**Background**
Contractors who clean tanks, basins and culverts send people into sludge and standing water to carry tools. They need a remotely driven rubber-tracked robot chassis: a sealed, battery-powered carrier that takes a tool or load on its deck. It drives by radio in air and by cable under water. We expect to build 20 a year.

**Goals**
- Carry 100 kg on the deck, with a clear flat area of at least 550 x 240 mm.
- Drive at 2.5 km/h or more on level ground and turn on the spot on concrete.
- Climb a 20 degree ramp with the full load for five minutes, and stand there when stopped.
- Run for two hours on level ground per charge.
- Work on the floor of a tank in up to 5 m of water, to IP68.
- Press on soft ground with no more than 15 kPa on average.
- Straddle an object 90 mm high and 400 mm wide.
- Stop safely from a button on the machine and from the operator's cable, also on a slope.
- Let a workshop replace battery, electronics and drives without cutting the hull.

**Constraints**
- At most 1300 mm long, 1100 mm wide and 550 mm high, to pass the access gates.
- Mass ready to run, without load: 128.5 kg.
- 48 V supply, to suit the customers' chargers; 1500 W rated drive power in total.
- The machine needs sealed connections for the charger and the operator's cable.
- Sludge, grit and fresh water reach every outside surface, and the machine is hosed down after use.
- Direct cost aim: 20,000 euros each at 20 a year. There is no budget for tooling that only a larger series would pay back.

## Design

**What the ground and the water ask**

1. *Weight.* I calculate with 147 kg, my estimate for the finished chassis, plus 100 kg of load: 247 x 9.81 = 2.42 kN. The 128.5 kg target would flatter every result.
2. *Worst wheel load.* Crossing a ridge, the machine can rest on one wheel each side: 2.42 / 2 = 1.2 kN.
3. *Pull.* On 20 degrees the slope takes 2420 x sin 20 = 830 N, and rolling at 0.1 of the weight about 230 N more. A turn on concrete at friction 0.7 needs 0.7 x 2420 x 0.744 / 4 = 315 Nm, or 315 / 0.848 = 370 N per track.
4. *Water.* Five metres give 0.049 MPa on every panel.

**A dry box between two tracks**

5. The hull is a welded aluminium box. A bolted box would have a gasket along every edge; here only the openings need seals. A casting would need a pattern that 20 machines a year don't repay.
6. The tracks are 140 wide and 848 apart, and touch the ground over 744 mm, from the rear road wheel to the idler. Mean pressure is 2420 / (2 x 744 x 140) = 0.0116 MPa.
7. The side plates are 30 mm 6061, milled from inside to a 4 mm skin between solid columns. The pivot housings are pressed into them. The wheel's 1.2 kN acts 113 mm from the plate's middle and the spring strut's 1.36 kN, at right angles, 39 mm: 146 Nm together. The seat's edge sees 6 x 146,000 / (28 x 30²) = 35 MPa. A 12 mm plate with the same outer face would see 195 MPa. The thickness also takes blind threads, so no tapped hole leaks.
8. Floor (4 mm), port wall (5 mm) and deck (6 mm) are laser-cut 5052. The floor's widest span is 166 mm: 0.5 x 0.049 x (166 / 4)² = 42 MPa, against about 65 MPa for welded 5052. Its underside stands 122 mm above the ground, so that a 90 mm object still passes with the wheels pushed up. Two bulkheads prop the deck, one under the load area and one at its rear edge.

**One hatch for everything inside**

9. A bolted lid is cheaper to machine, but leaves a ring of small screws to lose in sludge. I choose a screwed cap of 550 mm with notches for a hook wrench, on a square thread of 6 mm pitch. Its 488 mm opening passes the equipment plate, which measures 404 mm across its rounded corners.
10. The 7 mm O-ring sits in a 6.0 mm gap, squeezed about 14%. Water pressure pushes the cap onto its seat. The 6 mm lid spans 526 mm: 0.75 x 0.049 x (263 / 6)² = 71 MPa, against about 105 MPa for welded 6061.
11. The hatch stands towards the rear, which leaves 273 x 658 mm of deck in front of it. On the ramp a 100 kg load pulls downhill with 981 x sin 20 = 336 N, and wet paint, at friction 0.2, holds only 184 N. So four lashing pads are welded on the deck over the side plates, two each side. A strap's hook that pulls inwards with 2 kN, twice the load's weight, bears 29 mm above the deck: 6 x 2000 x 29 / (60 x 10²) = 58 MPa in the pad's foot, against about 105 MPa for welded 6061.

**Getting torque out through a wet wall**

12. In-line gearmotors would lie across the hull. Each would be about 316 mm long, 216 for motor, brake and encoder and some 100 for gears, so even at the 1100 mm width limit two would block the hull from wall to wall. Worm reducers let the motors lie lengthwise beside the walls, with the battery between them. The price is efficiency, about 0.75.
13. Each 750 W motor gives 4.8 Nm at 1500 rpm. Through 20:1 that is 4.8 x 20 x 0.75 = 72 Nm at 75 rpm. At the cords' radius of 113.5 mm both tracks pull 1270 N, against 1060 N on the ramp. A turn needs (370 + 120) x 0.1135 = 56 Nm per side.
14. The sprocket overhangs its outer bearing by 68 mm, and the bearings stand 46 mm apart. Peak pull (145 Nm) plus 0.5 kN of tension in each run makes 2.3 kN, so the outer 6206 carries 2.3 x 114 / 46 = 5.7 kN, about half its static rating.
15. Two pressure-type lip seals face the water on a hardened, ground land. A shield and a V-ring keep grit off them.
16. The sprocket's acetal ring has 16 teeth that push the track's central lugs. It sits between two aluminium discs on a stainless 420 hub, which takes the key's reversing load.

**Wheels that share and a track that slides on**

17. Rigid wheels would put each ridge straight into the hull, and single sprung arms need twelve springs. Two bell cranks pressing one spring need six, and lifting one wheel loads its partner.
18. At full load a road wheel carries about 200 N on average, or 200 x 43 / 38 = 226 N at the strut. The spring has 120 N of preload and 30 N/mm, so it gives 3.5 mm. A polyurethane buffer joins in after 4 mm.
19. Each pivot runs in two bronze bushes 52 mm apart. The outer one carries 1.2 x 149 / 52 = 3.4 kN from the wheel and 1.36 x 75 / 52 = 2.0 kN from the strut, at right angles: 4.0 kN, or 10 MPa on its 20 x 20 mm. Sludge hides ridges from the driver, and a lost wheel can throw the track that holds the machine on a slope. The axles' clamped joints must therefore bear a turn on the spot while the machine is balanced on a ridge. The ground then also pushes sideways with 0.7 x 1.2 = 0.84 kN, 75 mm below the axle: 1.2 x 68 + 0.84 x 75 = 145 Nm at the crank. With 350 MPa in its neck, an M12 stud clamps with 24 kN, and the axle's collar, with a core radius of 3.9 mm, starts to lift at 94 Nm. The M16 stud clamps with 46 kN and holds to 46 x 4.5 = 207 Nm; its nut is tightened to 150 Nm.
20. Road wheels, return rollers and idlers share bearings, cups, tubes and caps. The discs are turned from polyethylene rod: a 10,000 euro mould would add 500 euros to each of a year's machines.
21. The outer discs come off, so the endless track slides on from the side. A jack screw then moves the idler through 30 mm.

**Power that fails to a standstill**

22. The 48 V, 30 Ah pack holds 1440 Wh. Level driving takes 242 N x 0.89 m/s / 0.6 = 360 W, and the released brakes and the contactor 55 W: about three and a half hours.
23. The stop button on the rear wall parts the battery's lead and the control board's supply. The contactor drops and the spring brakes bite: 8 x 20 = 160 Nm per sprocket, where the ramp asks for 47. Contactor coil and brakes are fed through a loop in the cable's socket, and the plug puts the operator's stop in that loop.
24. Charger and cable have sockets under screwed port caps. Leads to them lie on rubber trim in the bulkheads' windows, and no cable crosses a moving joint.

**Making 20 a year**
- Laser: deck, lashing pads, floor, port wall, bulkheads, hatch lid, equipment plate and cranks; the battery's tray and straps are also bent.
- Milling: side plates, rear wall, neck, hatch cap and reducer plates. The neck's and cap's threads are cut after welding, so that they stay round.
- Turning: ports, housings, shafts, axles and wheel parts.
- Bought: tracks, motors, reducers, bearings, seals and electrics, except the control board.

**Assembly and service**
- Weld, machine the seats, leak-test and paint.
- Lower the gearmotors through the hatch and hang them on screws from outside. Slide in the bearing housings, whose noses centre the reducers, then tighten.
- Mount the sprockets without their outer discs. Press in stop pins and pivots; fit cranks, struts, idler axles and wheels, also without outer discs.
- Slide on the tracks, fit the outer discs and set the tension.
- Fit the electrics, test the stop loop, and close ports and hatch.

**Check against the brief**
- Payload area: met, 273 x 604 mm clear between the lashing pads, where 240 x 550 is asked. The deck has no fixing holes, so tools are strapped to these pads. 100 kg on it: to be tested.
- Speed: met, 3.2 km/h against 2.5. Turning on concrete: to be tested.
- Ramp: torque and brakes suffice; five minutes of heat is to be tested.
- Two hours per charge: to be tested.
- 5 m and IP68: to be tested. Staying on the tank floor: missed when bare. The machine displaces about 195 litres and floats; it needs a tool or ballast at least 60 kg heavier than water. That leaves just 147 + 60 - 195 = 12 kg on the tracks, so ballast plates must come with the machine before it is released for diving. The load area's middle lies 0.18 m behind the idlers, and the bare machine's 48 kg of lift about 0.4 m, by my estimate: 60 x 0.18 = 11 kgm against 48 x 0.4 = 19, so 60 kg there alone, tool or ballast, would let the tail float up. Some plates must therefore sit behind the hatch; their weight and places have to be worked out for grip and balance, and they take part of the payload.
- Ground pressure: met, 11.6 kPa of the 15 allowed.
- Straddling: met, 103 mm high with all cranks fully up, and 478 mm wide, for an object of 90 x 400.
- Both stops: to be tested. The operator's cable and its button are still to be designed.
- Service without cutting: met, through the hatch. For a drive, the battery, its tray and the equipment plate come out first, and its track, sprocket and bearing housing come off.
- Size: met, 1137 mm long with the idlers fully out, 988 wide, 499 high; the limits are 1300, 1100 and 550.
- Mass: missed, about 147 kg against 128.5. The thick walls and large hatch cost it. Shedding 18.5 kg means a new hull, and each dive would need that much more ballast. Question to the buyer, to be answered before hulls are ordered: may it weigh 147 kg?
- 48 V and 1500 W: met, with a 48 V pack and 2 x 750 W. Charger and cable connections: provided; their tightness with the plugs in is to be tested.
- Sludge, grit and hosing: not shown. IP68 doesn't cover water jets, so the seals need a hose test as well, and wear and rust a trial in sludge.
- Cost: not costed. Made and bought parts, welding and assembly must be priced against the 20,000 euros before hulls are ordered. Shared wheel parts, bought tracks and the absence of moulds serve it.

Weak spots I accept: wheel travel is only 19 mm, and 14 at the rear, because sprocket and return roller are close; the middle wheels clear the roller by 2 mm. The stop pins pass 0.8 mm from the axles' nuts. Three gaps I don't accept. The idler runs at floor level unsprung and takes knocks directly; the blow that its axle and jack screw can bear has to be worked out before release. The port caps stand up to 18 mm ahead of the tracks when the idlers are in their normal place, so a wall strikes them first: they need a bumper in front, or shorter ports. And the ballast plates aren't in the model yet, and without them the machine isn't released for diving.

design.py (build123d, millimetres) builds the pieces and their assembly, and ends with product, the parts list, where each made piece names the folder of its shop programs. Its other words: bodies: what moves as one, the first standing still; joins: how the copies of a body hold; joints: a tree, each at 0 in the pose drawn; stops: copies that meet at the end of a range; loops: pins that close a linkage; couples: gears, screws, belts and cables; rolls: how it runs on the floor; springs: their two ends; cables: drawn only; order: each copy with the way it comes from, and how far; show: about six seconds of the product at work; along: threaded on before the wire is fixed; bends: pressed aside as the other moves; carries: the load of its use; yearly: how many are made in a year; spec: the ratings, loads, sizes and flows of such a product; drives: what moves each axis; tools: tool points with their payload; tolerances: datums, sizes and fits that matter, by piece. Part 1 of 3:

FILE: design.py
"""Sealed rubber-tracked robot chassis. The ports face forward (+x); the right side is -y."""

import functools
import math

from build123d import *


SIDES = (-1, 1)
HAND = {-1: "right", 1: "left"}


def polar(r, angle):
    return r * math.cos(math.radians(angle)), r * math.sin(math.radians(angle))


# Hull
DECK_L, DECK_W, DECK_T, DECK_Z = 930, 658, 6, 348
WALL_Y, SIDE_T, SKIRT_Z, SKIRT_CUT = 326, 30, 65, 50
INNER_Y, HULL_TOP = WALL_Y - SIDE_T, DECK_Z - DECK_T
REAR_X, REAR_T = -436, 25  # inner face of the rear wall
PORT_X, PORT_T = 460, 5  # outer face of the port wall
EAR_X, EAR_BEVEL = 560, 104
FLOOR_Z, FLOOR_T = 122, 4
FLOOR_TOP = FLOOR_Z + FLOOR_T
SKIN, POCKET_R, POCKET_Z, SKIRT_POCKET_Z = 4, 12, (134, 334), (73, 114)  # the thick walls are pocketed from inside
SIDE_POCKETS = [(-424, -316, 286, POCKET_Z[1]), (-196, -156, 290, POCKET_Z[1]), *[(*x, *POCKET_Z) for x in ((-308, -204), (-148, 46), (82, 175), (186, 294), (321, 444))],
                *[(*x, *SKIRT_POCKET_Z) for x in ((-372, -233), (-119, 7), (121, 247), (361, 470))]]  # a rib stands over each bogie
REAR_POCKETS = [(-46, 46, 290, POCKET_Z[1]), *[(*y, *POCKET_Z) for y in ((-290, -176), (-168, -52), (52, 168), (176, 290))]]
RIB_XS, RIB_W, RIB_H, RIB_T = (-255, -140, -25, 90), 30, 30, 6
RIB_TOP, RIB_SCREW_Y = FLOOR_TOP + RIB_H, 146
RIB_LIMBER_R, RIB_LIMBER_Y = 8, 190
BULKHEAD_XS, BULKHEAD_T = (178, 315), 5
WINDOW_W, WINDOW_H, WINDOW_PITCH, WINDOW_R, LIMBER = 160, 150, 185, 30, 12
SEAT_LEAD_IN = 1.5  # for the bearing housing's O-ring
WELD_GAP = 0.4  # on the diameter of a hole that a turned or milled tube is welded into
BEAD, DECK_BEAD, BUTT_BEAD = 7, 5, (10, 2)  # legs of the fillet welds; width and height of a butt weld
LASHING_PAD, LASHING_HOLE, LASHING_R, LASHING_XS, LASHING_Y = (60, 10, 36), (18, 20), 12, (235, 415), 314  # length, thickness, height; the hole's diameter and height

# Rear wall fittings: y, z, and the O-ring under each flange
STOP_BUTTON_AT, STOP_BUTTON_SEAL, STOP_BUTTON_TRAVEL = (0, 185), (63, 3), 8
ISOLATOR_D, ISOLATOR_L, ISOLATOR_FLANGE, ISOLATOR_SCREW_R = 58, 70, (92, 6), 40
ISOLATOR_SCREW_L, ISOLATOR_TAP, ISOLATOR_DRILL = 16, 12, 16
AUX_STUD_D, AUX_STUD_Y, AUX_STUD_Z = 4, 6, 18  # the auxiliary contact's terminals, beside and above the isolator's axis
VALVE_AT, VALVE_THREAD, VALVE_SEAL = (24, 260), (25, 1.5), (28, 2)
AERIAL_AT, AERIAL_THREAD, AERIAL_SEAL = (-24, 260), (16, 1.5), (28, 2)

# Hatch
HATCH_X, CAP_D, CAP_H, CAP_TOP, CAP_EDGE_R = -83, 550, 104, 499, 6
NOTCHES, NOTCH_W, NOTCH_DEPTH, NOTCH_R, NOTCH_TURN = 10, 40, 8, 5.5, 22  # the notches' corners keep the cutter's radius, so that they are cut with the rim
NECK_D, NECK_H = 508, 116
NECK_BORE, NECK_FOOT_BORE, NECK_FOOT_H = 488, 494, 56
LAND_D, LAND_FROM, LAND_PLAY, LAND_LEAD_IN = 506, 50, 0.6, (7, 20)  # the seal's land, and the length and angle of the cap's lead-in
HATCH_SEAL, HATCH_GROOVE_D, HATCH_GROOVE_W, HATCH_GROOVE_Z = (487, 7), 494.6, 9.5, 65  # ISO 3601: stretched 1.6% and squeezed 14%
THREAD_D, THREAD_DEPTH, THREAD_PITCH, THREAD_GROOVE, THREAD_PLAY = 504, 3, 6, 3.3, 0.8  # square thread
THREAD_FROM, THREAD_RELIEF = 79, 7
THREAD_CUTTER, BLUNT_ARC, BLUNT_T = 40, 80, 1.3  # a disc cutter takes the feather edge off both ends of the thread
LID_T, CAP_LEDGE_D, CAP_LEDGE_T, CAP_HOLLOW_D = 6, 492, 4, 526
CAP_Z = CAP_TOP - CAP_H
CAP_RING_H = CAP_H - LID_T
CAP_SEAT = HULL_TOP + NECK_H - CAP_Z  # the ledge bears on the neck's rim

# Ports: thread diameter and pitch, and the pilot that carries the O-ring
PORT_Z, SERVICE_Y = 220, 178
PORTS = [(-180, 520), (20, 507)]  # y, and x of the stub's end: the signal port stands off the middle and is set deeper
STUB_THREAD, STUB_PILOT, STUB_BORE, STUB_L = (80, 2), 74, 60, 68
BODY_D, BODY_L, BODY_STEP_D, BODY_STEP_L, BODY_CONE_L, BODY_NOSE_L, BODY_SOCKET = 88, 68, 72, 18, 12, 36, 32
NOSE_THREAD, NOSE_PILOT, SOCKET_THREAD, SOCKET_SEAL = (52, 2), 47, (25, 1.5), (28, 2)
PORT_CAP_D, PORT_CAP_L, PORT_CAP_SOCKET = 63, 33, 27
SERVICE_THREAD, SERVICE_PILOT, SERVICE_BORE, SERVICE_L, SERVICE_END = (122, 3), 115, 104, 102, 556
SERVICE_CAP_D, SERVICE_CAP_L, SERVICE_CAP_SOCKET = 132, 59, 51
PILOT_L, PILOT_PLAY, CORD, GROOVE_W, GROOVE_DEPTH, RELIEF_W = 11, 0.1, 3, 4, 2.3, 5
CAP_GROOVE_DEPTH = 2.5  # the ring under a cap that is turned by hand is squeezed only 15%

# Track
TRACK_Y, TRACK_W, BELT_T, CLEATS = 424, 140, 8, 54
CLEAT_H, CLEAT_BASE, CLEAT_TOP, TEETH, TOOTH_H, TOOTH_FLAT = 12, 25, 12, 6, 6, 13
TREAD_GROOVES, INNER_GROOVES, GROOVE_PITCH, FINE_GROOVE = 4, 3, 4, 1.1
LUG_H, LUG_BASE, LUG_TOP = 16, (24, 38), (12, 28)
CORD_H = 4.5  # the cords lie so far from the inner face, and give lugs and teeth one pitch
TREAD = BELT_T + CLEAT_H

# Wheels; their heights along the axle count from the middle of the track
WHEEL_D, IDLER_D, DISC_W, DISC_IN, DISC_EDGE = 110, 164, 24, 27, 1.5
DISC_OUT = DISC_IN + DISC_W
WHEEL_X, WHEEL_PITCH, WHEELS, WHEEL_Z = -236, 120, 6, TREAD + WHEEL_D / 2
IDLER_X, IDLER_Z, ROLLER_X = 508, TREAD + IDLER_D / 2, 64
WHEEL_TURNS = (0, 0, 80, 5, 85, -5, 0, 40)  # six road wheels, roller, idler
WHEEL_BEARING, WHEEL_RING_D = (17, 35, 10), 22.8  # 6003-2RS C3
CUP_D, CUP_HEAD_D, CUP_IN, CUP_SEAT = 38, 42, 25, 35
TUBE_D, TUBE_END_D, TUBE_BORE, TUBE_END = 25, 23, 19, 33.5
HUB_CAP_D, HUB_CAP_T, HUB_BOSS_D, HUB_BOSS_H, HUB_CAP_BORE, HUB_SCREW_R = 70, 5, 37, 15, 28, 28
HUB_SCREW_L, CUP_FLANGE_D, CUP_STEP = 30, 66, CUP_SEAT - 2
WHEEL_SEAL, SEAL_LAND_L = (20, 35, 5), 8
HUB_CAP_SEAL, HUB_CAP_GROOVE, HUB_CAP_ROOF = (32, 1.5), (32.6, -4, -1.8), 2.2  # the groove's floor, and where it lies
BEARING_END = CUP_SEAT + WHEEL_BEARING[2]
AXLE_COLLAR_D, AXLE_FLATS, AXLE_THREAD_L, WHEEL_FLOAT = 24, 21, 17.5, 0.4
NUT_SEAT, WASHER_T, WASHER_SHANK, STUD_RELIEF = BEARING_END + WHEEL_FLOAT, 2.5, 1.5, 3
PRESS, BEARING_PRESS, DISC_PRESS, SHIELD_PRESS = 0.06, 0.02, 0.1, 0.04

# Bogies: two bell cranks against one spring
BOGIE_XS = [WHEEL_X + WHEEL_PITCH * (i + 0.5) for i in range(0, WHEELS, 2)]
PIVOT_OFFSET, PIVOT_Z, CRANK_Y, CRANK_T = 17, 87, 344, 12
CRANK_SWING, REAR_SWING = 25, 18
CRANK_HOLES, CRANK_STUD_L, PIVOT_FLOAT = {12: 13, 16: 17}, 15, 0.3  # reamed holes, by the thread that passes them
ARM = (WHEEL_PITCH / 2 - PIVOT_OFFSET, WHEEL_Z - PIVOT_Z)
EYE, EYE_PIN, E_CLIP = (43, 38), (8, 24.4), (6, 12, 0.7)  # the pin's length is from its head to its groove
STOP_R, STOP_ANGLE, STOP_PIN, STOP_PLAY, STOP_DEPTH = 24, -3, (12, 55), 0.8, 25
BUSH, BUSH_INSET, PIVOT_SEAL = (20, 23, 20), 3, (19.5, 1.8)  # bore, outside, length; an O-ring lies in front of each bush
PIVOT_COLLAR_D, PIVOT_COLLAR, PIVOT_FILLET, PIVOT_WASHER = 30, 4, 1, (13, 30, 6)
PIVOT_HOUSING_D, PIVOT_HEAD_D, PIVOT_HOUSING_L, HOUSING_PRESS = 28, 32, 78, 0.05
PIVOT_Y = CRANK_Y - PIVOT_COLLAR  # the housing's outer end
SPRING_WIRE, SPRING_D, SPRING_COILS, SPRING_FREE, SEAT_Z = 5, 36, 7, 92, 16
STRUT_L = 2 * (PIVOT_OFFSET + EYE[0])
SPRING_L = STRUT_L - 2 * SEAT_Z
FORK_D, FORK_TIP, FORK_SLOT, FORK_ROOT, SEAT_D, SEAT_T = 24, -9, CRANK_T + 1.2, 12, SPRING_D, 2.5
GUIDE_BUSH, ROD_END, SLEEVE_D, SPIGOT_L = (10, 12, 25), 86, 20, 2.5
BUFFER, BUFFER_GAP = (9.5, 20, 35), 4  # it grips the rod, and bears from the laden ride height on
SLEEVE_END, KEEPER_SEAT = STRUT_L - SEAT_Z - SPIGOT_L - BUFFER[2] - BUFFER_GAP, STRUT_L - ROD_END
KEEPER_L, KEEPER_TAP, KEEPER_DRILL, KEEPER_ROOM, ROD_PASS = 10, 12, 15, 12.5, 10.4

# Tensioner
TENSION, JACK_NUT = (-3, 27), (13, 4)
SLIDER_D, SLIDER_COLLAR, SLOT_PLAY, JACK_L = 20, (44, 8), 0.3, 60
IDLER_WASHER = (17, 45, 6)  # it bridges the slot
ROLLER_THREAD_L = 19

# Sprocket
SPROCKET_X, SPROCKET_Z, SPROCKET_D, SPROCKET_T, SPROCKET_GAP = -371, 192, 218, 10, 42
DRIVE_TEETH, RING_SCREW_R, TOOTH_TURN = 16, 89, 5
GAP_MOUTH, GAP_FLOOR, GAP_DEPTH, GAP_R, RING_BORE, RING_WEB = 26, 19, 20, 5.5, 158, 8  # the toothed ring between the discs
BOSS_D, BOSS_H, RECESS_D, RECESS_DEPTH = 132, 4, 94, 6
BOLTS, BOLT_R, BOLT_TURN = 4, 34, 180 / DRIVE_TEETH + 45
HUB_D, HUB_SPIGOT_D, HUB_MOUTH_D, HUB_SEAT_L, END_WASHER = 90, 46, 38, 42, (34, 5)
HUB_LIGHTENING_D = 18
SPROCKET_Y = TRACK_Y - SPROCKET_GAP / 2 - SPROCKET_T  # inner face

# Drive
SHAFT_D, SHAFT_END_D, SHAFT_COLLAR_D, KEY_W, KEY_H, KEY_DEPTH = 30, 25, 36, 8, 7, 4  # keys to DIN 6885
DRIVE_BEARING, DRIVE_RING_D, DRIVE_BEARING_YS = (30, 62, 16), 40, (302, 348)  # 6206
SPACER = (55, DRIVE_BEARING[1] - 0.2, DRIVE_BEARING_YS[1] - DRIVE_BEARING_YS[0] - DRIVE_BEARING[2] - 0.05)  # bore, outside, length
SEAL, SEAL_YS, SHIELD_BORE, CIRCLIP = (30, 52, 7), (368, 375), 32, (65, 2)
HOUSING_D, HOUSING_FLANGE, HOUSING_END, HOUSING_SCREWS, HOUSING_SCREW_R, HOUSING_GROOVE_Y = 76, (116, 10), 384, 6, 48, 313
HOUSING_SCREW_L, BLIND_TAP, BLIND_DRILL = 25, 18, 23
CENTRES, REDUCER_HALF, REDUCER_SPIGOT, REDUCER_SCREW_R, INPUT_X, RATIO = 50, 43.5, (70, 2.5), 42.5, 80, 20  # size 50 worm box
PLATE_T, PLATE_R, PLATE_BORE, PLATE_EAR_R, PLATE_SCREWS = 20, 56, 68, 12, [polar(76, angle) for angle in (55, 90, 125)]
PLATE_SCREW_L, SEALING_WASHER, HOUSING_NOSE_L = 50, (8.7, 14, 1), 6
REDUCER_Y = INNER_Y - PLATE_T - REDUCER_HALF
SHAFT_Y = (REDUCER_Y - 38, SPROCKET_Y + HUB_SEAT_L - 1)
KEYS = [(REDUCER_Y + 2, 63), (SPROCKET_Y + 20.5, 36)]  # middle, length
FLANGE_D, FLANGE_SPIGOT, FLANGE_SCREW_R, MOTOR_SHAFT = 120, 80, 50, (19, 40)  # IEC 80 B14
MOTOR_W, MOTOR_L, BRAKE, ENCODER = 110, 150, (92, 40), (58, 26)
HEAT_PAD, HEAT_PAD_X = (56, 80, 10), BOGIE_XS[0]

# Electrics
BATTERY, BATTERY_X, TRAY_T, TRAY_LIP, PAD_T = (170, 250, 160), sum(RIB_XS[:2]) / 2, 2, 16, 6
BATTERY_PLAY, PAD_SQUEEZE, TRIM = 0.4, 2, (10, 80, 10, 2)  # the windows' edge trim: width, length, height, wall
STRAP_W, STRAP_FOOT = 20, 154
PANEL, PANEL_X = (260, 320, 5), 35
PANEL_TOP = RIB_TOP + PANEL[2]
DRIVER, DRIVER_AT, DRIVER_HOLES = (190, 130, 50), (35, -72), (178, 100)
FUSE_AT, PRECHARGE_FUSE_AT, BOARD_FUSE_AT, CONTACTOR_AT, RECEIVER_AT = (-50, 22), (-50, 72), (-50, 104), (35, 25), (122, 22)
FOOT_PITCH, FOOT_T, STUD_X, STUD_H = 60, 4, 13, 8
FUSE_H, BRANCH_FUSE_H, CONTACTOR_H, RECEIVER_H = 30, 20, 56, 16
BOARD, BOARD_AT, BOARD_HOLES, STANDOFF_L = (120, 80, 1.6), (98, 95), (110, 70), 12
BOARD_PLUGS = {"supply": (-42, 30), "left brake": (-22, 30), "probe": (8, 30), "tether": (32, 30), "contactor": (-42, -30), "right brake": (-22, -30), "driver": (8, -30), "receiver": (32, -30),
               "precharge": (51, -21)}
BOARD_Z = RIB_TOP + STANDOFF_L
PROBE, PROBE_AT = (36, 22, 12), (20, RIB_LIMBER_Y)

TAP_DRILL = {3: 2.5, 4: 3.3, 5: 4.2, 6: 5, 8: 6.8, 10: 8.5, 12: 10.2, 16: 14}
CLEAR = {3: 3.4, 4: 4.5, 5: 5.5, 6: 6.6, 8: 9, 10: 11}
UP = (Align.CENTER, Align.CENTER, Align.MIN)
DOWN = (Align.CENTER, Align.CENTER, Align.MAX)


def ring_of(r, count, start=0):
    return [polar(r, start + 360 * k / count) for k in range(count)]


def grid(w, h):
    return [(i * w / 2, j * h / 2) for i in SIDES for j in SIDES]


def half_section(*corners):
    """Half section of a turned piece from its corners: (diameter, z), or (diameter, z, chamfer)."""
    spots, points = [Vector(c[0] / 2, c[1]) for c in corners], []
    for k, (spot, corner) in enumerate(zip(spots, corners)):
        beside = (spots[k - 1], spots[(k + 1) % len(spots)])
        points += [spot + (other - spot).normalized() * corner[2] for other in beside] if len(corner) > 2 else [spot]
    with BuildSketch(Plane.XZ) as section:
        with BuildLine():
            Polyline(*points, close=True)
        make_face()
    return section.sketch


def wrap(circles):
    """The arcs of a band laid anticlockwise round circles (x, y, r): x, y, r, and the bearing of its outward normal at each end. A negative r is a hollow."""
    normals = [math.degrees(math.atan2(b[1] - a[1], b[0] - a[0]) - math.acos((a[2] - b[2]) / math.dist(a[:2], b[:2]))) for a, b in zip(circles, circles[1:] + circles[:1])]
    return [(*c, start, start + (end - start) % 360 - 360 * (c[2] < 0)) for c, start, end in zip(circles, normals[-1:] + normals, normals)]


def band(circles, grow=0):
    """The face inside such a band."""
    arcs = [[Vector(x, y) + Vector(*polar(r + grow, a)) for a in (start, (start + end) / 2, end)] for x, y, r, start, end in wrap(circles)]
    with BuildSketch() as face:
        with BuildLine():
            for arc, following in zip(arcs, arcs[1:] + arcs[:1]):
                ThreePointArc(*arc)
                Line(arc[2], following[0])
        make_face()
    return face.sketch


TRACK_WHEELS = [(SPROCKET_X, SPROCKET_Z, SPROCKET_D / 2), (WHEEL_X, WHEEL_Z, WHEEL_D / 2), (IDLER_X, IDLER_Z, IDLER_D / 2)]
CORD_ARCS = wrap([(x, z, r + CORD_H) for x, z, r in TRACK_WHEELS])
TRACK_RUNS = [math.sqrt(math.dist(a[:2], b[:2]) ** 2 - (a[2] - b[2]) ** 2) for a, b in zip(TRACK_WHEELS, TRACK_WHEELS[1:] + TRACK_WHEELS[:1])]
TRACK_PITCH = (sum(TRACK_RUNS) + sum(r * math.radians(end - start) for _, _, r, start, end in CORD_ARCS)) / CLEATS
TOP_RUN = polar(1, CORD_ARCS[0][3])
ROLLER_Z = SPROCKET_Z + ((SPROCKET_D - WHEEL_D) / 2 - (ROLLER_X - SPROCKET_X) * TOP_RUN[0]) / TOP_RUN[1]  # it touches the top run
FIRST_CLEAT = CORD_ARCS[0][2] * math.radians((TOOTH_TURN + 180 / DRIVE_TEETH - CORD_ARCS[0][3]) % (360 / DRIVE_TEETH))  # lugs fall between the teeth


def on_track(s, height=0):
    """The place s along the track's cord line and height above the belt's middle, with y pointing outward."""
    s %= TRACK_PITCH * CLEATS
    for (x, y, r, start, end), run in zip(CORD_ARCS, TRACK_RUNS):
        arc = r * math.radians(end - start)
        if s <= arc + run + 1e-6:
            return Pos(x, y) * Rot(0, 0, start + math.degrees(min(s, arc) / r) - 90) * Pos(-max(s - arc, 0), r - CORD_H + BELT_T / 2 + height)
        s -= arc + run


def tapped_hole(d, tapped, drilled):
    """A blind tapped hole from z = 0 down, with the drill's point."""
    core = TAP_DRILL[d]
    with BuildPart() as hole:
        revolve(half_section((0, 0), (d, 0), (d, -tapped), (core, -tapped), (core, -drilled), (0, -drilled - core / 2 / math.tan(math.radians(70)))), Axis.Z)
    return hole.part


# ---------------------------------------------------------------- hull

SIDE_OUTLINE = [(REAR_X, HULL_TOP), (REAR_X, SKIRT_Z + SKIRT_CUT), (REAR_X + SKIRT_CUT, SKIRT_Z), (EAR_X, SKIRT_Z), (EAR_X, HULL_TOP - EAR_BEVEL), (EAR_X - EAR_BEVEL, HULL_TOP)]
CRANKS = [(x + way * PIVOT_OFFSET, way) for x in BOGIE_XS for way in SIDES]
STOP_AT = polar(STOP_R, STOP_ANGLE)
PIVOT_HOLES = [(x, PIVOT_Z) for x, _ in CRANKS]
STOP_HOLES = [(x + way * STOP_AT[0], PIVOT_Z + STOP_AT[1]) for x, way in CRANKS]
HOUSING_HOLES = [(SPROCKET_X + x, SPROCKET_Z + z) for x, z in ring_of(HOUSING_SCREW_R, HOUSING_SCREWS, 30)]
PLATE_HOLES = [(SPROCKET_X + x, SPROCKET_Z + z) for x, z in PLATE_SCREWS]
JACK_NUT_X = IDLER_X + TENSION[1] + SLIDER_D / 2  # the nut is bonded on the jack screw with thread locker, and keeps it in the ear
SLOT_ENDS = [IDLER_X + TENSION[0] + SLOT_PLAY / 2, JACK_NUT_X + JACK_NUT[1] - 6.5]
ROLLER_TAP, ROLLER_DRILL = 22, 25


def pockets(spans):
    with BuildSketch() as faces:
        for x0, x1, z0, z1 in spans:
            with Locations(((x0 + x1) / 2, (z0 + z1) / 2)):
                RectangleRounded(x1 - x0, z1 - z0, POCKET_R)
    return faces.sketch


@functools.cache
def make_right_side_plate():
    """Lies with its inner face on z = 0; y is the height. No tapped hole goes through into the hull, and the reducer plate's screws have sealing washers."""
    with BuildPart() as plate:
        with BuildSketch():
            Polygon(*SIDE_OUTLINE, align=None)
            with Locations((SPROCKET_X, SPROCKET_Z)):
                Circle(HOUSING_D / 2, mode=Mode.SUBTRACT)
            with Locations(*PIVOT_HOLES):
                Circle(PIVOT_HOUSING_D / 2, mode=Mode.SUBTRACT)
            with Locations(*PLATE_HOLES):
                Circle(CLEAR[8] / 2, mode=Mode.SUBTRACT)
            with Locations(*STOP_HOLES):
                Circle(STOP_PIN[0] / 2, mode=Mode.SUBTRACT)
            with Locations((sum(SLOT_ENDS) / 2, IDLER_Z)):
                SlotCenterToCenter(SLOT_ENDS[1] - SLOT_ENDS[0], SLIDER_D + SLOT_PLAY, mode=Mode.SUBTRACT)
        extrude(amount=SIDE_T)
        extrude(pockets(SIDE_POCKETS), SIDE_T - SKIN, mode=Mode.SUBTRACT)
        with Locations(*[(x, z, SIDE_T) for x, z in HOUSING_HOLES]):
            add(tapped_hole(8, BLIND_TAP, BLIND_DRILL), mode=Mode.SUBTRACT)
        with Locations((SPROCKET_X, SPROCKET_Z, SIDE_T)):
            Cone(HOUSING_D / 2, HOUSING_D / 2 + SEAT_LEAD_IN, SEAT_LEAD_IN, align=DOWN, mode=Mode.SUBTRACT)
        with Locations((ROLLER_X, ROLLER_Z, SIDE_T)):
            add(tapped_hole(12, ROLLER_TAP, ROLLER_DRILL), mode=Mode.SUBTRACT)
        with Locations(Pos(EAR_X, IDLER_Z, SIDE_T / 2) * Rot(0, 90, 0)):
            Cylinder(CLEAR[8] / 2, EAR_X - SLOT_ENDS[1], align=DOWN, mode=Mode.SUBTRACT)
    return plate.part


def make_left_side_plate():
    with BuildPart() as plate:
        add(make_right_side_plate())
        mirror(about=Plane.XY, mode=Mode.REPLACE)
    return plate.part


WALL_H = HULL_TOP - FLOOR_Z
ISOLATOR_BORE, ISOLATOR_HOLES = ISOLATOR_D + 1, ring_of(ISOLATOR_SCREW_R, 4, 45)
REAR_SCREWS = [(STOP_BUTTON_AT[0] + y, STOP_BUTTON_AT[1] + z) for y, z in ISOLATOR_HOLES]
REAR_THREADS = [(VALVE_AT, VALVE_THREAD), (AERIAL_AT, AERIAL_THREAD)]


def make_rear_wall():
    """Its solid middle takes the stop button, the relief valve and the aerial, all from outside."""
    with BuildPart() as wall:
        with BuildSketch():
            with Locations((0, FLOOR_Z + WALL_H / 2)):
                Rectangle(2 * WALL_Y, WALL_H)
            for place, d in [(STOP_BUTTON_AT, ISOLATOR_BORE), *[(place, size[0]) for place, size in REAR_THREADS]]:
                with Locations(place):
                    Circle(d / 2, mode=Mode.SUBTRACT)
        extrude(amount=-REAR_T)
        extrude(pockets(REAR_POCKETS), SKIN - REAR_T, mode=Mode.SUBTRACT)
        with Locations(*[Pos(y, z, -REAR_T) * Rot(180, 0, 0) for y, z in REAR_SCREWS]):
            add(tapped_hole(5, ISOLATOR_TAP, ISOLATOR_DRILL), mode=Mode.SUBTRACT)
    return wall.part


def make_port_wall():
    with BuildPart() as wall:
        with BuildSketch():
            with Locations((0, FLOOR_Z + WALL_H / 2)):
                Rectangle(2 * INNER_Y, WALL_H)
            with Locations(*[(y, PORT_Z) for y, _ in PORTS]):
                Circle((STUB_THREAD[0] + WELD_GAP) / 2, mode=Mode.SUBTRACT)
            with Locations((SERVICE_Y, PORT_Z)):
                Circle((SERVICE_THREAD[0] + WELD_GAP) / 2, mode=Mode.SUBTRACT)
        extrude(amount=PORT_T)
    return wall.part


def make_deck():
    with BuildPart() as deck:
        with BuildSketch():
            RectangleRounded(DECK_L, DECK_W, 3)
            with Locations((HATCH_X, 0)):
                Circle((NECK_D + WELD_GAP) / 2, mode=Mode.SUBTRACT)
        extrude(amount=DECK_T)
    return deck.part


def make_lashing_pad():
    """Stands on the deck over a side plate; a strap's hook fits its hole."""
    (long, t, high), (hole, hole_z) = LASHING_PAD, LASHING_HOLE
    with BuildPart() as pad:
        with BuildSketch(Plane.XZ) as outline:
            Rectangle(long, high, align=(Align.CENTER, Align.MIN))
            fillet(outline.vertices().group_by(Axis.Y)[-1], LASHING_R)
            with Locations((0, hole_z)):
                Circle(hole / 2, mode=Mode.SUBTRACT)
        extrude(amount=t / 2, both=True)
    return pad.part


def make_floor():
    with BuildPart() as floor:
        with BuildSketch():
            Rectangle(PORT_X - PORT_T - REAR_X, 2 * INNER_Y, align=(Align.MIN, Align.CENTER))
        extrude(amount=FLOOR_T)
    return floor.part


RIB_HOLES = [(RIB_W / 2, side * RIB_SCREW_Y) for side in SIDES]


def make_floor_rib():
    """An angle that stands on its toe; its flange carries the trays. Two limber holes, which the welds leave open, let leaked water run to the probe."""
    with BuildPart() as rib:
        with BuildSketch(Plane.XZ):
            Rectangle(RIB_W, RIB_T, align=(Align.MIN, Align.MIN))
            Rectangle(RIB_T, RIB_H, align=(Align.MIN, Align.MIN))
        extrude(amount=INNER_Y, both=True)
        with Locations(*RIB_HOLES):
            Cylinder(5 / 2, RIB_T, align=UP, mode=Mode.SUBTRACT)
        with Locations(*[(RIB_T / 2, side * RIB_LIMBER_Y, RIB_H) for side in SIDES]):
            Cylinder(RIB_LIMBER_R, RIB_T, rotation=(0, 90, 0), mode=Mode.SUBTRACT)
    return rib.part


def make_bulkhead():
    """Props the deck against the floor; cables pass its windows, and its cut corners clear the welds."""
    with BuildPart() as bulkhead:
        with BuildSketch() as outline:
            Rectangle(2 * INNER_Y, HULL_TOP - FLOOR_TOP)
            chamfer(outline.vertices(), LIMBER)
            with GridLocations(WINDOW_PITCH, 0, 3, 1):
                RectangleRounded(WINDOW_W, WINDOW_H, WINDOW_R, mode=Mode.SUBTRACT)
        extrude(amount=BULKHEAD_T)
    return bulkhead.part


def ring_weld(d):
    """The fillet weld round a tube that stands on z = 0."""
    with BuildPart() as bead:
        revolve(half_section((d, 0), (d + 2 * BEAD, 0), (d, BEAD)), Axis.Z)
    return bead.part


def fillet_weld(legs, length):
    """In the corner between the planes x = 0 and y = 0."""
    with BuildPart() as bead:
        with BuildSketch():
            Polygon((0, 0), (legs[0], 0), (0, legs[1]), align=None)
        extrude(amount=length / 2, both=True)
    return bead.part


def butt_weld(length):
    """On the plane y = 0."""
    wide, high = BUTT_BEAD
    with BuildPart() as bead:
        with BuildSketch():
            with BuildLine():
                ThreePointArc((wide / 2, 0), (0, high), (-wide / 2, 0))
                Line((-wide / 2, 0), (wide / 2, 0))
            make_face()
        extrude(amount=length / 2, both=True)
    return bead.part


def thread_groove(d0, d1, z):
    """One right-hand turn of the hatch thread's groove, its middle starting at height z on +x."""
    with BuildPart() as turn:
        with BuildLine() as path:
            Helix(THREAD_PITCH, THREAD_PITCH, (d0 + d1) / 4, center=(0, 0, z))
        sweep(half_section((d0, z - THREAD_GROOVE / 2), (d1, z - THREAD_GROOVE / 2), (d1, z + THREAD_GROOVE / 2), (d0, z + THREAD_GROOVE / 2)), path.line, is_frenet=True)
    return turn.part


THREAD_ROOT_D = THREAD_D - 2 * THREAD_DEPTH
NECK_THREAD = (THREAD_FROM + THREAD_RELIEF - 4, 6)  # where the groove starts, and its turns
CAP_THREAD_FROM = HULL_TOP + THREAD_FROM + THREAD_RELIEF + 2 - CAP_Z
CAP_THREAD = (HULL_TOP + NECK_THREAD[0] - CAP_Z, 5)  # it starts half a turn from the neck's


def thread_ends(start, angle, low, high):
    """Where the ridge of a thread thins out against the heights low and high: the angle at which each trimming cut starts, and its floor."""
    reaches = lambda z: angle + 360 * (z - start) / THREAD_PITCH
    return [((reaches(low - THREAD_PITCH + THREAD_GROOVE / 2) - 9) % 360, low + BLUNT_T - THREAD_GROOVE), ((reaches(high - THREAD_GROOVE / 2) + 9 - BLUNT_ARC) % 360, high - BLUNT_T)]


def blunt_cut(centre_d, angle, floor):
    with BuildPart() as cut:
        with BuildSketch(Plane.XY.offset(floor)):
            SlotArc(CenterArc((0, 0), centre_d / 2, angle, BLUNT_ARC), THREAD_CUTTER)
        extrude(amount=THREAD_GROOVE)
    return cut.part


NECK_THREAD_ENDS = thread_ends(NECK_THREAD[0], 0, THREAD_FROM + THREAD_RELIEF, NECK_H)
CAP_THREAD_ENDS = thread_ends(CAP_THREAD[0], 180, CAP_THREAD_FROM, CAP_SEAT - THREAD_RELIEF)


def make_neck():
    groove = (HATCH_GROOVE_Z, HATCH_GROOVE_Z + HATCH_GROOVE_W)
    with BuildPart() as neck:
        revolve(half_section((NECK_BORE, NECK_FOOT_H), (NECK_FOOT_BORE, NECK_FOOT_H), (NECK_FOOT_BORE, 0), (NECK_D, 0), (NECK_D, LAND_FROM), (LAND_D, LAND_FROM),
                             (LAND_D, groove[0]), (HATCH_GROOVE_D, groove[0]), (HATCH_GROOVE_D, groove[1]),
                             (LAND_D, groove[1]), (LAND_D, THREAD_FROM), (THREAD_ROOT_D - 1, THREAD_FROM), (THREAD_ROOT_D - 1, THREAD_FROM + THREAD_RELIEF),
                             (THREAD_D, THREAD_FROM + THREAD_RELIEF), (THREAD_D, NECK_H), (NECK_BORE, NECK_H, 1)), Axis.Z)
        for k in range(NECK_THREAD[1]):
            add(thread_groove(THREAD_ROOT_D, THREAD_D + 1, NECK_THREAD[0] + k * THREAD_PITCH), mode=Mode.SUBTRACT)
        for end in NECK_THREAD_ENDS:
            add(blunt_cut(THREAD_ROOT_D - 0.2 + THREAD_CUTTER, *end), mode=Mode.SUBTRACT)
    return neck.part


def notch():
    """For a hook wrench, about +x."""
    with BuildSketch() as cut:
        with Locations((CAP_D / 2, 0)):
            RectangleRounded(2 * NOTCH_DEPTH, NOTCH_W, NOTCH_R)
    return cut.sketch


def notched_disc():
    with BuildSketch() as disc:
        Circle(CAP_D / 2)
        with PolarLocations(0, NOTCHES, NOTCH_TURN):
            add(notch(), mode=Mode.SUBTRACT)
    return disc.sketch


def make_hatch_lid():
    """Welded on the cap's ring; the seam is dressed flush."""
    with BuildPart() as lid:
        with BuildSketch(Plane.XZ) as section:
            Rectangle(CAP_D / 2, LID_T + 1, align=(Align.MIN, Align.MAX))
            fillet(section.vertices().group_by(Axis.Y)[-1].sort_by(Axis.X)[-1], CAP_EDGE_R)
        revolve(axis=Axis.Z)
        extrude(notched_disc(), -LID_T, mode=Mode.INTERSECT)
    return lid.part


def make_hatch_cap():
    """The threaded ring under the lid."""
    land, crest, root = LAND_D + LAND_PLAY, THREAD_ROOT_D + THREAD_PLAY, THREAD_D + THREAD_PLAY
    relief, ledge, (lead_in, angle) = CAP_SEAT - THREAD_RELIEF, CAP_SEAT + CAP_LEDGE_T, LAND_LEAD_IN
    with BuildPart() as cap:
        extrude(notched_disc(), CAP_RING_H)
        revolve(half_section((0, 0), (land + 2 * lead_in * math.tan(math.radians(angle)), 0), (land, lead_in), (land, CAP_THREAD_FROM), (crest, CAP_THREAD_FROM), (crest, relief), (root + 1, relief),
                             (root + 1, CAP_SEAT), (CAP_LEDGE_D, CAP_SEAT), (CAP_LEDGE_D, ledge), (CAP_HOLLOW_D, ledge), (CAP_HOLLOW_D, CAP_RING_H), (0, CAP_RING_H)), Axis.Z, mode=Mode.SUBTRACT)
        for k in range(CAP_THREAD[1]):
            add(thread_groove(crest - 1, root, CAP_THREAD[0] + k * THREAD_PITCH), rotation=(0, 0, 180), mode=Mode.SUBTRACT)
        for end in CAP_THREAD_ENDS:
            add(blunt_cut(root + 0.2 - THREAD_CUTTER, *end), mode=Mode.SUBTRACT)
    return cap.part


def pilot(thread, d, end, depth=CAP_GROOVE_DEPTH):
    """Corners from a thread's end over the pilot and its O-ring groove to the end face."""
    d, groove = d - PILOT_PLAY, end - 3.5
    return [(thread[0], end - PILOT_L, thread[1] * 0.75), (d, end - PILOT_L), (d, groove - GROOVE_W), (d - 2 * depth, groove - GROOVE_W), (d - 2 * depth, groove), (d, groove), (d, end, 1)]


def socket(thread, d, depth):
    """Corners from the floor of the bore that takes such a pilot, over the relief and the thread, to the mouth on z = 0."""
    step = depth - PILOT_L + 0.5
    return [(d, depth), (d, step, 1), (thread[0] + 0.5, step), (thread[0] + 0.5, step - RELIEF_W), (thread[0], step - RELIEF_W), (thread[0], 0)]


def make_port_stub():
    with BuildPart() as stub:
        revolve(half_section((STUB_BORE, 0, 1), (STUB_THREAD[0], 0, 1), *pilot(STUB_THREAD, STUB_PILOT, STUB_L, GROOVE_DEPTH), (STUB_BORE, STUB_L, 0.5)), Axis.Z)
    return stub.part


def make_service_stub():
    with BuildPart() as stub:
        revolve(half_section((SERVICE_BORE, 0, 1), (SERVICE_THREAD[0], 0, 1), *pilot(SERVICE_THREAD, SERVICE_PILOT, SERVICE_L), (SERVICE_BORE, SERVICE_L, 0.5)), Axis.Z)
    return stub.part


BODY_END = BODY_L + BODY_STEP_L + BODY_CONE_L + BODY_NOSE_L
SOCKET_FLOOR, SOCKET_RECESS_D, SOCKET_THREAD_L = BODY_END - 9, 37, 20


def make_port_body():
    """Screws on a stub, and holds a socket in its nose."""
    cone, room = BODY_L + BODY_STEP_L, SOCKET_FLOOR - SOCKET_THREAD_L
    with BuildPart() as body:
        revolve(half_section((BODY_D, 0, 1.5), (BODY_D, BODY_L, 1), (BODY_STEP_D, BODY_L), (BODY_STEP_D, cone), (NOSE_THREAD[0], cone + BODY_CONE_L), *pilot(NOSE_THREAD, NOSE_PILOT, BODY_END),
                             (SOCKET_RECESS_D, BODY_END), (SOCKET_RECESS_D, SOCKET_FLOOR), (SOCKET_THREAD[0], SOCKET_FLOOR), (SOCKET_THREAD[0], room), (SOCKET_RECESS_D + 3, room),
                             (STUB_BORE, cone), (STUB_BORE, BODY_SOCKET), *socket(STUB_THREAD, STUB_PILOT, BODY_SOCKET)), Axis.Z)
    return body.part


def make_port_cap():
    with BuildPart() as cap:
        revolve(half_section((PORT_CAP_D, 0, 2), (PORT_CAP_D, PORT_CAP_L, 2), (0, PORT_CAP_L), (0, PORT_CAP_SOCKET), *socket(NOSE_THREAD, NOSE_PILOT, PORT_CAP_SOCKET)), Axis.Z)
    return cap.part


def make_service_cap():
    with BuildPart() as cap:
        revolve(half_section((SERVICE_CAP_D, 0, 1), (SERVICE_CAP_D, SERVICE_CAP_L, 1.5), (0, SERVICE_CAP_L), (0, SERVICE_CAP_SOCKET),
                             *socket(SERVICE_THREAD, SERVICE_PILOT, SERVICE_CAP_SOCKET)), Axis.Z)
    return cap.part


# ---------------------------------------------------------------- track and wheels

def cleat():
    """A toothed bar outside the belt and a drive lug inside it, about the belt's middle."""
    root, top, step = BELT_T / 2 - 1.5, BELT_T / 2 + CLEAT_H, TRACK_W / TEETH
    with BuildPart() as row:
        with BuildSketch():
            Polygon((-CLEAT_BASE / 2, root), (CLEAT_BASE / 2, root), (CLEAT_TOP / 2, top), (-CLEAT_TOP / 2, top), align=None)
        extrude(amount=TRACK_W / 2, both=True)
        with BuildSketch(Plane.YZ):
            with Locations(*[(top, k * step - TRACK_W / 2) for k in range(TEETH + 1)]):
                Polygon((0, (TOOTH_FLAT - step) / 2), (0, (step - TOOTH_FLAT) / 2), (-TOOTH_H, 0), align=None)
        extrude(amount=CLEAT_BASE, both=True, mode=Mode.SUBTRACT)
        with BuildSketch(Plane.XZ.offset(BELT_T / 2 - 0.5)):
            Rectangle(*LUG_BASE)
        with BuildSketch(Plane.XZ.offset(BELT_T / 2 + LUG_H)):
            Rectangle(*LUG_TOP)
        loft(ruled=True)
    return row.part


@functools.cache
def make_track():
    """A bought endless track, vulcanised on aramid cords that hold its pitch. It is drawn as it lies on the wheels; y is the height."""
    cleats = [FIRST_CLEAT + k * TRACK_PITCH for k in range(CLEATS)]
    grooves = [on_track(s + TRACK_PITCH / 2 + (k - (count - 1) / 2) * GROOVE_PITCH, height) for s in cleats
               for count, height in ((TREAD_GROOVES, BELT_T / 2), (INNER_GROOVES, -BELT_T / 2)) for k in range(count)]
    with BuildPart() as track:
        with BuildSketch(Plane.XY.offset(-TRACK_W / 2)):
            add(band(TRACK_WHEELS, BELT_T))
            add(band(TRACK_WHEELS), mode=Mode.SUBTRACT)
            with Locations(*grooves):
                RegularPolygon(FINE_GROOVE, 4, mode=Mode.SUBTRACT)
        extrude(amount=TRACK_W)
        with Locations(*[on_track(s) for s in cleats]):
            add(cleat())
    return track.part


HUB_HOLES = ring_of(HUB_SCREW_R, 3)


def wheel_disc(d):
    """The inner disc, pressed on its cup."""
    with BuildPart() as disc:
        revolve(half_section((CUP_D, DISC_IN), (d, DISC_IN, DISC_EDGE), (d, DISC_OUT, DISC_EDGE), (CUP_HEAD_D, DISC_OUT, 0.5), (CUP_HEAD_D, CUP_STEP), (CUP_D, CUP_STEP)), Axis.Z)
    return disc.part


def outer_disc(d):
    """The hub cap's screws clamp it on its cup's flange; it comes off to let the track's lugs pass."""
    recess = CUP_FLANGE_D + 1
    with BuildPart() as disc:
        revolve(half_section((recess, DISC_IN), (d, DISC_IN, DISC_EDGE), (d, DISC_OUT, DISC_EDGE), (CUP_HEAD_D, DISC_OUT), (CUP_HEAD_D, CUP_STEP, 0.5), (recess, CUP_STEP)), Axis.Z)
        with Locations(*HUB_HOLES):
            Cylinder(CLEAR[5] / 2, DISC_OUT, align=UP, mode=Mode.SUBTRACT)
    return disc.part


def make_wheel_disc():
    return wheel_disc(WHEEL_D)


def make_idler_disc():
    return wheel_disc(IDLER_D)


def make_outer_wheel_disc():
    return outer_disc(WHEEL_D)


def make_outer_idler_disc():
    return outer_disc(IDLER_D)


def cup(*outside):
    """Seats for a 6003 bearing and for the hub tube; outside: the corners from the inner end to the outer."""
    seat = WHEEL_BEARING[1] - BEARING_PRESS
    with BuildPart() as body:
        revolve(half_section((TUBE_END_D, CUP_IN, 0.5), *outside, (seat, DISC_OUT, 0.5), (seat, CUP_SEAT), (seat - 6, CUP_SEAT), (seat - 6, CUP_SEAT - 1), (TUBE_END_D, CUP_SEAT - 1)), Axis.Z)
    return body.part


def make_bearing_cup():
    """Its head is knurled, and bites into the inner disc; its mouth takes the lip seal."""
    head = CUP_HEAD_D + DISC_PRESS
    return cup((CUP_D - 0.2, CUP_IN, 1), (CUP_D - 0.2, CUP_STEP), (head, CUP_STEP, 0.5), (head, DISC_OUT))


def make_flanged_cup():
    """Carries the outer disc; its mouth takes the hub cap's O-ring."""
    head = CUP_HEAD_D - 0.1
    with BuildPart() as body:
        add(cup((CUP_FLANGE_D, CUP_IN, 0.5), (CUP_FLANGE_D, CUP_STEP, 0.5), (head, CUP_STEP), (head, DISC_OUT, 0.5)))
        with Locations(*HUB_HOLES):
            Cylinder(5 / 2, CUP_STEP, align=UP, mode=Mode.SUBTRACT)
    return body.part


def make_hub_tube():
    end = TUBE_END_D + PRESS
    with BuildPart() as tube:
        revolve(half_section((TUBE_BORE, -TUBE_END), (end, -TUBE_END, 0.5), (end, -CUP_IN), (TUBE_D, -CUP_IN), (TUBE_D, CUP_IN), (end, CUP_IN), (end, TUBE_END, 0.5), (TUBE_BORE, TUBE_END)), Axis.Z)
    return tube.part


def make_hub_cap():
    """Covers the axle nut; its spigot centres and seals it in the cup."""
    spigot, lip, roof, (floor, low, high) = WHEEL_BEARING[1] - PILOT_PLAY, BEARING_END - DISC_OUT + 0.3, HUB_BOSS_H - HUB_CAP_ROOF, HUB_CAP_GROOVE
    with BuildPart() as cap:
        revolve(half_section((HUB_CAP_BORE, lip), (spigot, lip, 0.5), (spigot, low), (floor, low), (floor, high), (spigot, high), (spigot, 0), (HUB_CAP_D, 0), (HUB_CAP_D, HUB_CAP_T, 1),
                             (HUB_BOSS_D, HUB_CAP_T), (HUB_BOSS_D, HUB_BOSS_H, 1.5), (0, HUB_BOSS_H), (0, roof), (HUB_CAP_BORE, roof)), Axis.Z)
        with Locations(*HUB_HOLES):
            Cylinder(CLEAR[5] / 2, HUB_CAP_T, align=UP, mode=Mode.SUBTRACT)
    return cap.part


def stud(d, shoulder, length):
    """Corners of a threaded end with its relief, from the shoulder's root to the axis; length is signed."""
    relief, way = {12: 9.4, 16: 13}[d], math.copysign(1, length)
    return [(relief, shoulder), (relief, shoulder + way * STUD_RELIEF), (d, shoulder + way * STUD_RELIEF), (d, shoulder + length, 1.2), (0, shoulder + length)]


def shank_and_stud(shoulder, shank_l, length, size=12):
    """Corners from a shoulder over a shank that fits a crank or centres a washer, and the stud for its nut, to the axis; length is signed."""
    d, end = CRANK_HOLES[size] - 0.04, shoulder + math.copysign(shank_l, length)
    return [(d, shoulder), (d, end), *stud(size, end, shoulder + length - end)]


def through_crank(shoulder, way, size=16):
    return shank_and_stud(shoulder, CRANK_T - STUD_RELIEF, way * (CRANK_T + CRANK_STUD_L), size)


COLLAR_END = -BEARING_END - SEAL_LAND_L


def axle(tail, flats_from):
    """A stub axle on which two 6003 bearings slide; the nut's washer seats on its shoulder and leaves them end float. tail: its corners from the axis to the collar."""
    bore = WHEEL_BEARING[0] - 0.01
    with BuildPart() as shaft:
        revolve(half_section(*tail, (AXLE_COLLAR_D, COLLAR_END, 0.5), (WHEEL_SEAL[0], COLLAR_END), (WHEEL_SEAL[0], -BEARING_END, 0.5), (bore, -BEARING_END), (bore, NUT_SEAT, 0.5),
                             *shank_and_stud(NUT_SEAT, WASHER_SHANK, AXLE_THREAD_L)), Axis.Z)
        with Locations(*[(way * (AXLE_FLATS / 2 + 5), 0, flats_from) for way in SIDES]):
            Box(10, AXLE_COLLAR_D, -BEARING_END - flats_from, align=UP, mode=Mode.SUBTRACT)
    return shaft.part


CRANK_FACE, WALL_FACE, FLATS_FROM = CRANK_Y + CRANK_T - TRACK_Y, WALL_Y - TRACK_Y, COLLAR_END - 11
SLIDER_L, IDLER_THREAD_L = SIDE_T - 2, 29


def make_wheel_axle():
    return axle([*through_crank(CRANK_FACE, -1)[::-1], (AXLE_COLLAR_D, CRANK_FACE)], FLATS_FROM)


def make_roller_axle():
    return axle([*stud(12, WALL_FACE, -ROLLER_THREAD_L)[::-1], (AXLE_COLLAR_D, WALL_FACE)], FLATS_FROM)


def make_idler_axle():
    """Its shank slides in the ear's slot, and is the jack screw's nut."""
    collar, t = SLIDER_COLLAR
    with BuildPart() as shaft:
        add(axle([*stud(16, WALL_FACE - SLIDER_L, -IDLER_THREAD_L)[::-1], (SLIDER_D, WALL_FACE - SLIDER_L, 0.5), (SLIDER_D, WALL_FACE), (collar, WALL_FACE), (collar, WALL_FACE + t, 1), (AXLE_COLLAR_D, WALL_FACE + t)], FLATS_FROM))
        with Locations((0, 0, WALL_FACE - SIDE_T / 2)):
            Cylinder(8 / 2, collar, rotation=(0, 90, 0), mode=Mode.SUBTRACT)
    return shaft.part


# ---------------------------------------------------------------- bogie

def bell_crank(swing):
    """The pivot is the origin. The arc slot is the droop stop and, once the strut's buffer has taken the blow, the bump stop."""
    slack = math.degrees(STOP_PLAY / 2 / STOP_R)
    with BuildPart() as crank:
        with BuildSketch():
            add(band([(0, 0, 16), (*polar(STOP_R, STOP_ANGLE - CRANK_SWING), 17), (*ARM, 14), (*EYE, 9), (EYE[0] - 18, 21, -8)]))
            SlotArc(CenterArc((0, 0), STOP_R, STOP_ANGLE - slack, 2 * slack - swing), STOP_PIN[0] + STOP_PLAY, mode=Mode.SUBTRACT)
            for place, d in (((0, 0), CRANK_HOLES[16]), (ARM, CRANK_HOLES[16]), (EYE, EYE_PIN[0] + 0.2)):
                with Locations(place):
                    Circle(d / 2, mode=Mode.SUBTRACT)
        extrude(amount=CRANK_T / 2, both=True)
    return crank.part


def make_crank():
    return bell_crank(CRANK_SWING)


def make_rear_crank():
    return bell_crank(REAR_SWING)


PIVOT_JOURNAL, PIVOT_THREAD_L, PIVOT_HEAD_L = PIVOT_HOUSING_L + PIVOT_FLOAT, 22.5, PIVOT_Y - WALL_Y

def make_pivot_housing():
    """Pressed through the skirt up to its head. It holds two bushes far apart, with grease between them; z = 0 is its outer end."""
    seat, free, wall = PIVOT_HOUSING_D + HOUSING_PRESS, PIVOT_HOUSING_D - 0.4, -PIVOT_HEAD_L - SIDE_T
    with BuildPart() as housing:
        revolve(half_section((BUSH[1], 0, 0.3), (BUSH[1], -PIVOT_HOUSING_L, 0.3), (free, -PIVOT_HOUSING_L, 0.3), (free, wall - 1), (seat, wall), (seat, -PIVOT_HEAD_L),
                             (PIVOT_HEAD_D, -PIVOT_HEAD_L), (PIVOT_HEAD_D, 0, 0.5)), Axis.Z)
    return housing.part


def make_pivot_pin():
    """One nut clamps its crank on the collar; the other seats on the journal's end, and leaves it free to turn."""
    journal = BUSH[0] - 0.05
    with BuildPart() as pin:
        revolve(half_section(*shank_and_stud(-PIVOT_JOURNAL, PIVOT_WASHER[2] - STUD_RELIEF, -PIVOT_THREAD_L)[::-1], (journal, -PIVOT_JOURNAL, 0.5), (journal, 0), (PIVOT_COLLAR_D, 0),
                             (PIVOT_COLLAR_D, PIVOT_COLLAR, 0.5), *through_crank(PIVOT_COLLAR, 1, 16)), Axis.Z)
        fillet(pin.edges().filter_by(GeomType.CIRCLE).filter_by_position(Axis.Z, 0, 0).sort_by(SortBy.RADIUS)[0], PIVOT_FILLET)
    return pin.part


def strut_end(*beyond):
    """A fork and a spring seat about the eye's pin; beyond: the corners from the seat on."""
    with BuildPart() as end:
        revolve(half_section((0, FORK_TIP), (FORK_D, FORK_TIP, 1), (FORK_D, SEAT_Z - SEAT_T), (SEAT_D, SEAT_Z - SEAT_T), (SEAT_D, SEAT_Z), *beyond), Axis.Z)
        with Locations((0, 0, FORK_ROOT)):
            Box(SEAT_D, FORK_SLOT, FORK_ROOT - FORK_TIP, align=DOWN, mode=Mode.SUBTRACT)
        Cylinder(EYE_PIN[0] / 2, SEAT_D, rotation=(90, 0, 0), mode=Mode.SUBTRACT)
    return end.part


SPIGOT_D = SPRING_D - 2 * SPRING_WIRE - 1  # centres the spring


def make_spring_rod():
    """Carries the buffer. The keeper screw in its end holds the strut together at its fitted length, with the spring preloaded."""
    rod, spigot = GUIDE_BUSH[0] - 0.05, SEAT_Z + SPIGOT_L
    with BuildPart() as end:
        add(strut_end((SPIGOT_D, SEAT_Z), (SPIGOT_D, spigot, 0.5), (rod, spigot), (rod, ROD_END, 0.5), (0, ROD_END)))
        with Locations((0, 0, ROD_END)):
            add(tapped_hole(5, KEEPER_TAP, KEEPER_DRILL), mode=Mode.SUBTRACT)
    return end.part


def make_spring_sleeve():
    """Its mouth holds the guide bush and meets the buffer; the keeper screw goes in between the fork's cheeks."""
    _, bush, long = GUIDE_BUSH
    with BuildPart() as end:
        add(strut_end((SPIGOT_D, SEAT_Z), (SPIGOT_D, SEAT_Z + 4), (SLEEVE_D, SEAT_Z + 7), (SLEEVE_D, SLEEVE_END, 0.5), (0, SLEEVE_END)))
        revolve(half_section((0, 0), (KEEPER_ROOM, 0), (KEEPER_ROOM, KEEPER_SEAT), (ROD_PASS, KEEPER_SEAT), (ROD_PASS, SLEEVE_END - long), (bush, SLEEVE_END - long), (bush, SLEEVE_END - 0.5),
                             (bush + 1, SLEEVE_END), (0, SLEEVE_END)), Axis.Z, mode=Mode.SUBTRACT)
    return end.part


def make_spring():
    """A compression spring with closed ends, drawn as its envelope at the fitted length"""
    with BuildPart() as spring:
        Cylinder(SPRING_D / 2, SPRING_L, align=UP)
        Cylinder(SPRING_D / 2 - SPRING_WIRE, SPRING_L, align=UP, mode=Mode.SUBTRACT)
    return spring.part


# ---------------------------------------------------------------- sprocket and drive

RING_HOLES, BOLT_HOLES = ring_of(RING_SCREW_R, DRIVE_TEETH), ring_of(BOLT_R, BOLTS, BOLT_TURN)
RECESS_Z = SPROCKET_T + BOSS_H - RECESS_DEPTH


def make_outer_sprocket_disc():
    top = SPROCKET_T + BOSS_H
    with BuildPart() as disc:
        revolve(half_section((HUB_SPIGOT_D, 0, 0.5), (SPROCKET_D, 0, 1), (SPROCKET_D, SPROCKET_T, 1), (BOSS_D, SPROCKET_T), (BOSS_D, top, 1), (RECESS_D, top, 1.5), (RECESS_D, RECESS_Z), (HUB_SPIGOT_D, RECESS_Z)), Axis.Z)
        with Locations(*RING_HOLES):
            Cylinder(CLEAR[6] / 2, top, align=UP, mode=Mode.SUBTRACT)
        with Locations(*BOLT_HOLES):
            Cylinder(CLEAR[10] / 2, top, align=UP, mode=Mode.SUBTRACT)
    return disc.part


def make_inner_sprocket_disc():
    with BuildPart() as disc:
        revolve(half_section((HUB_SPIGOT_D, 0), (SPROCKET_D, 0, 1), (SPROCKET_D, SPROCKET_T, 1), (HUB_SPIGOT_D, SPROCKET_T, 0.5)), Axis.Z)
        with Locations(*RING_HOLES):
            Cylinder(6 / 2, SPROCKET_T, align=UP, mode=Mode.SUBTRACT)
        with Locations(*BOLT_HOLES):
            Cylinder(10 / 2, SPROCKET_T, align=UP, mode=Mode.SUBTRACT)
    return disc.part


HUB_FACE = SPROCKET_T + SPROCKET_GAP
KEYWAY_TO = SHAFT_END_D / 2 + KEY_H - KEY_DEPTH + 0.3
LIGHTENING_HOLES = ring_of(BOLT_R, BOLTS, BOLT_TURN + 180 / BOLTS)


def make_sprocket_hub():
    """Of steel, for the key's reversing load and the end screw's clamp on the shaft's shoulder."""
    spigot, end = HUB_SPIGOT_D - 0.06, HUB_FACE + RECESS_Z
    with BuildPart() as hub:
        revolve(half_section((SHAFT_END_D, 0, 0.3), (spigot, 0, 0.5), (spigot, SPROCKET_T), (HUB_D, SPROCKET_T, 1), (HUB_D, HUB_FACE, 1), (spigot, HUB_FACE), (spigot, end, 0.5),
                             (HUB_MOUTH_D, end, 1), (HUB_MOUTH_D, HUB_SEAT_L), (SHAFT_END_D, HUB_SEAT_L)), Axis.Z)
        with Locations(*BOLT_HOLES):
            Cylinder(CLEAR[10] / 2, end, align=UP, mode=Mode.SUBTRACT)
        with Locations(*LIGHTENING_HOLES):
            Cylinder(HUB_LIGHTENING_D / 2, end, align=UP, mode=Mode.SUBTRACT)
        Box(KEYWAY_TO, KEY_W, HUB_SEAT_L, align=(Align.MIN, Align.CENTER, Align.MIN), mode=Mode.SUBTRACT)
    return hub.part


def tooth_gap():
    """Room for a lug, about +x; the lug rolls in and out of it with play."""
    floor, beyond = SPROCKET_D / 2 - GAP_DEPTH, 2 * GAP_MOUTH - GAP_FLOOR
    with BuildSketch() as gap:
        Polygon((floor, GAP_FLOOR / 2), (floor, -GAP_FLOOR / 2), (floor + 2 * GAP_DEPTH, -beyond / 2), (floor + 2 * GAP_DEPTH, beyond / 2), align=None)
        fillet(gap.vertices(), GAP_R)
    return gap.sketch


def make_sprocket_ring():
    """Its teeth push the track's lugs. The web centres it on the hub, and a screw passes through each tooth."""
    with BuildPart() as ring:
        revolve(half_section((HUB_D + 0.3, 0, 1), (SPROCKET_D, 0), (SPROCKET_D, SPROCKET_GAP), (RING_BORE, SPROCKET_GAP, 1), (RING_BORE, RING_WEB), (HUB_D + 0.3, RING_WEB)), Axis.Z)
        with BuildSketch():
            with PolarLocations(0, DRIVE_TEETH, 180 / DRIVE_TEETH):
                add(tooth_gap())
            with Locations(*RING_HOLES):
                Circle(CLEAR[6] / 2)
        extrude(amount=SPROCKET_GAP, mode=Mode.SUBTRACT)
    return ring.part


def make_end_washer():
    d, t = END_WASHER
    with BuildPart() as washer:
        revolve(half_section((CLEAR[10], 0), (d, 0, 0.5), (d, t, 0.5), (CLEAR[10], t)), Axis.Z)
    return washer.part


SHAFT_TAP, SHAFT_DRILL = 22, 28
SHAFT_SEAT_D, SHAFT_LAND_D, SHAFT_LAND_FROM = SHAFT_D + 0.012, SHAFT_D - 0.05, DRIVE_BEARING_YS[1] + DRIVE_BEARING[2] + 1  # m5 and h9
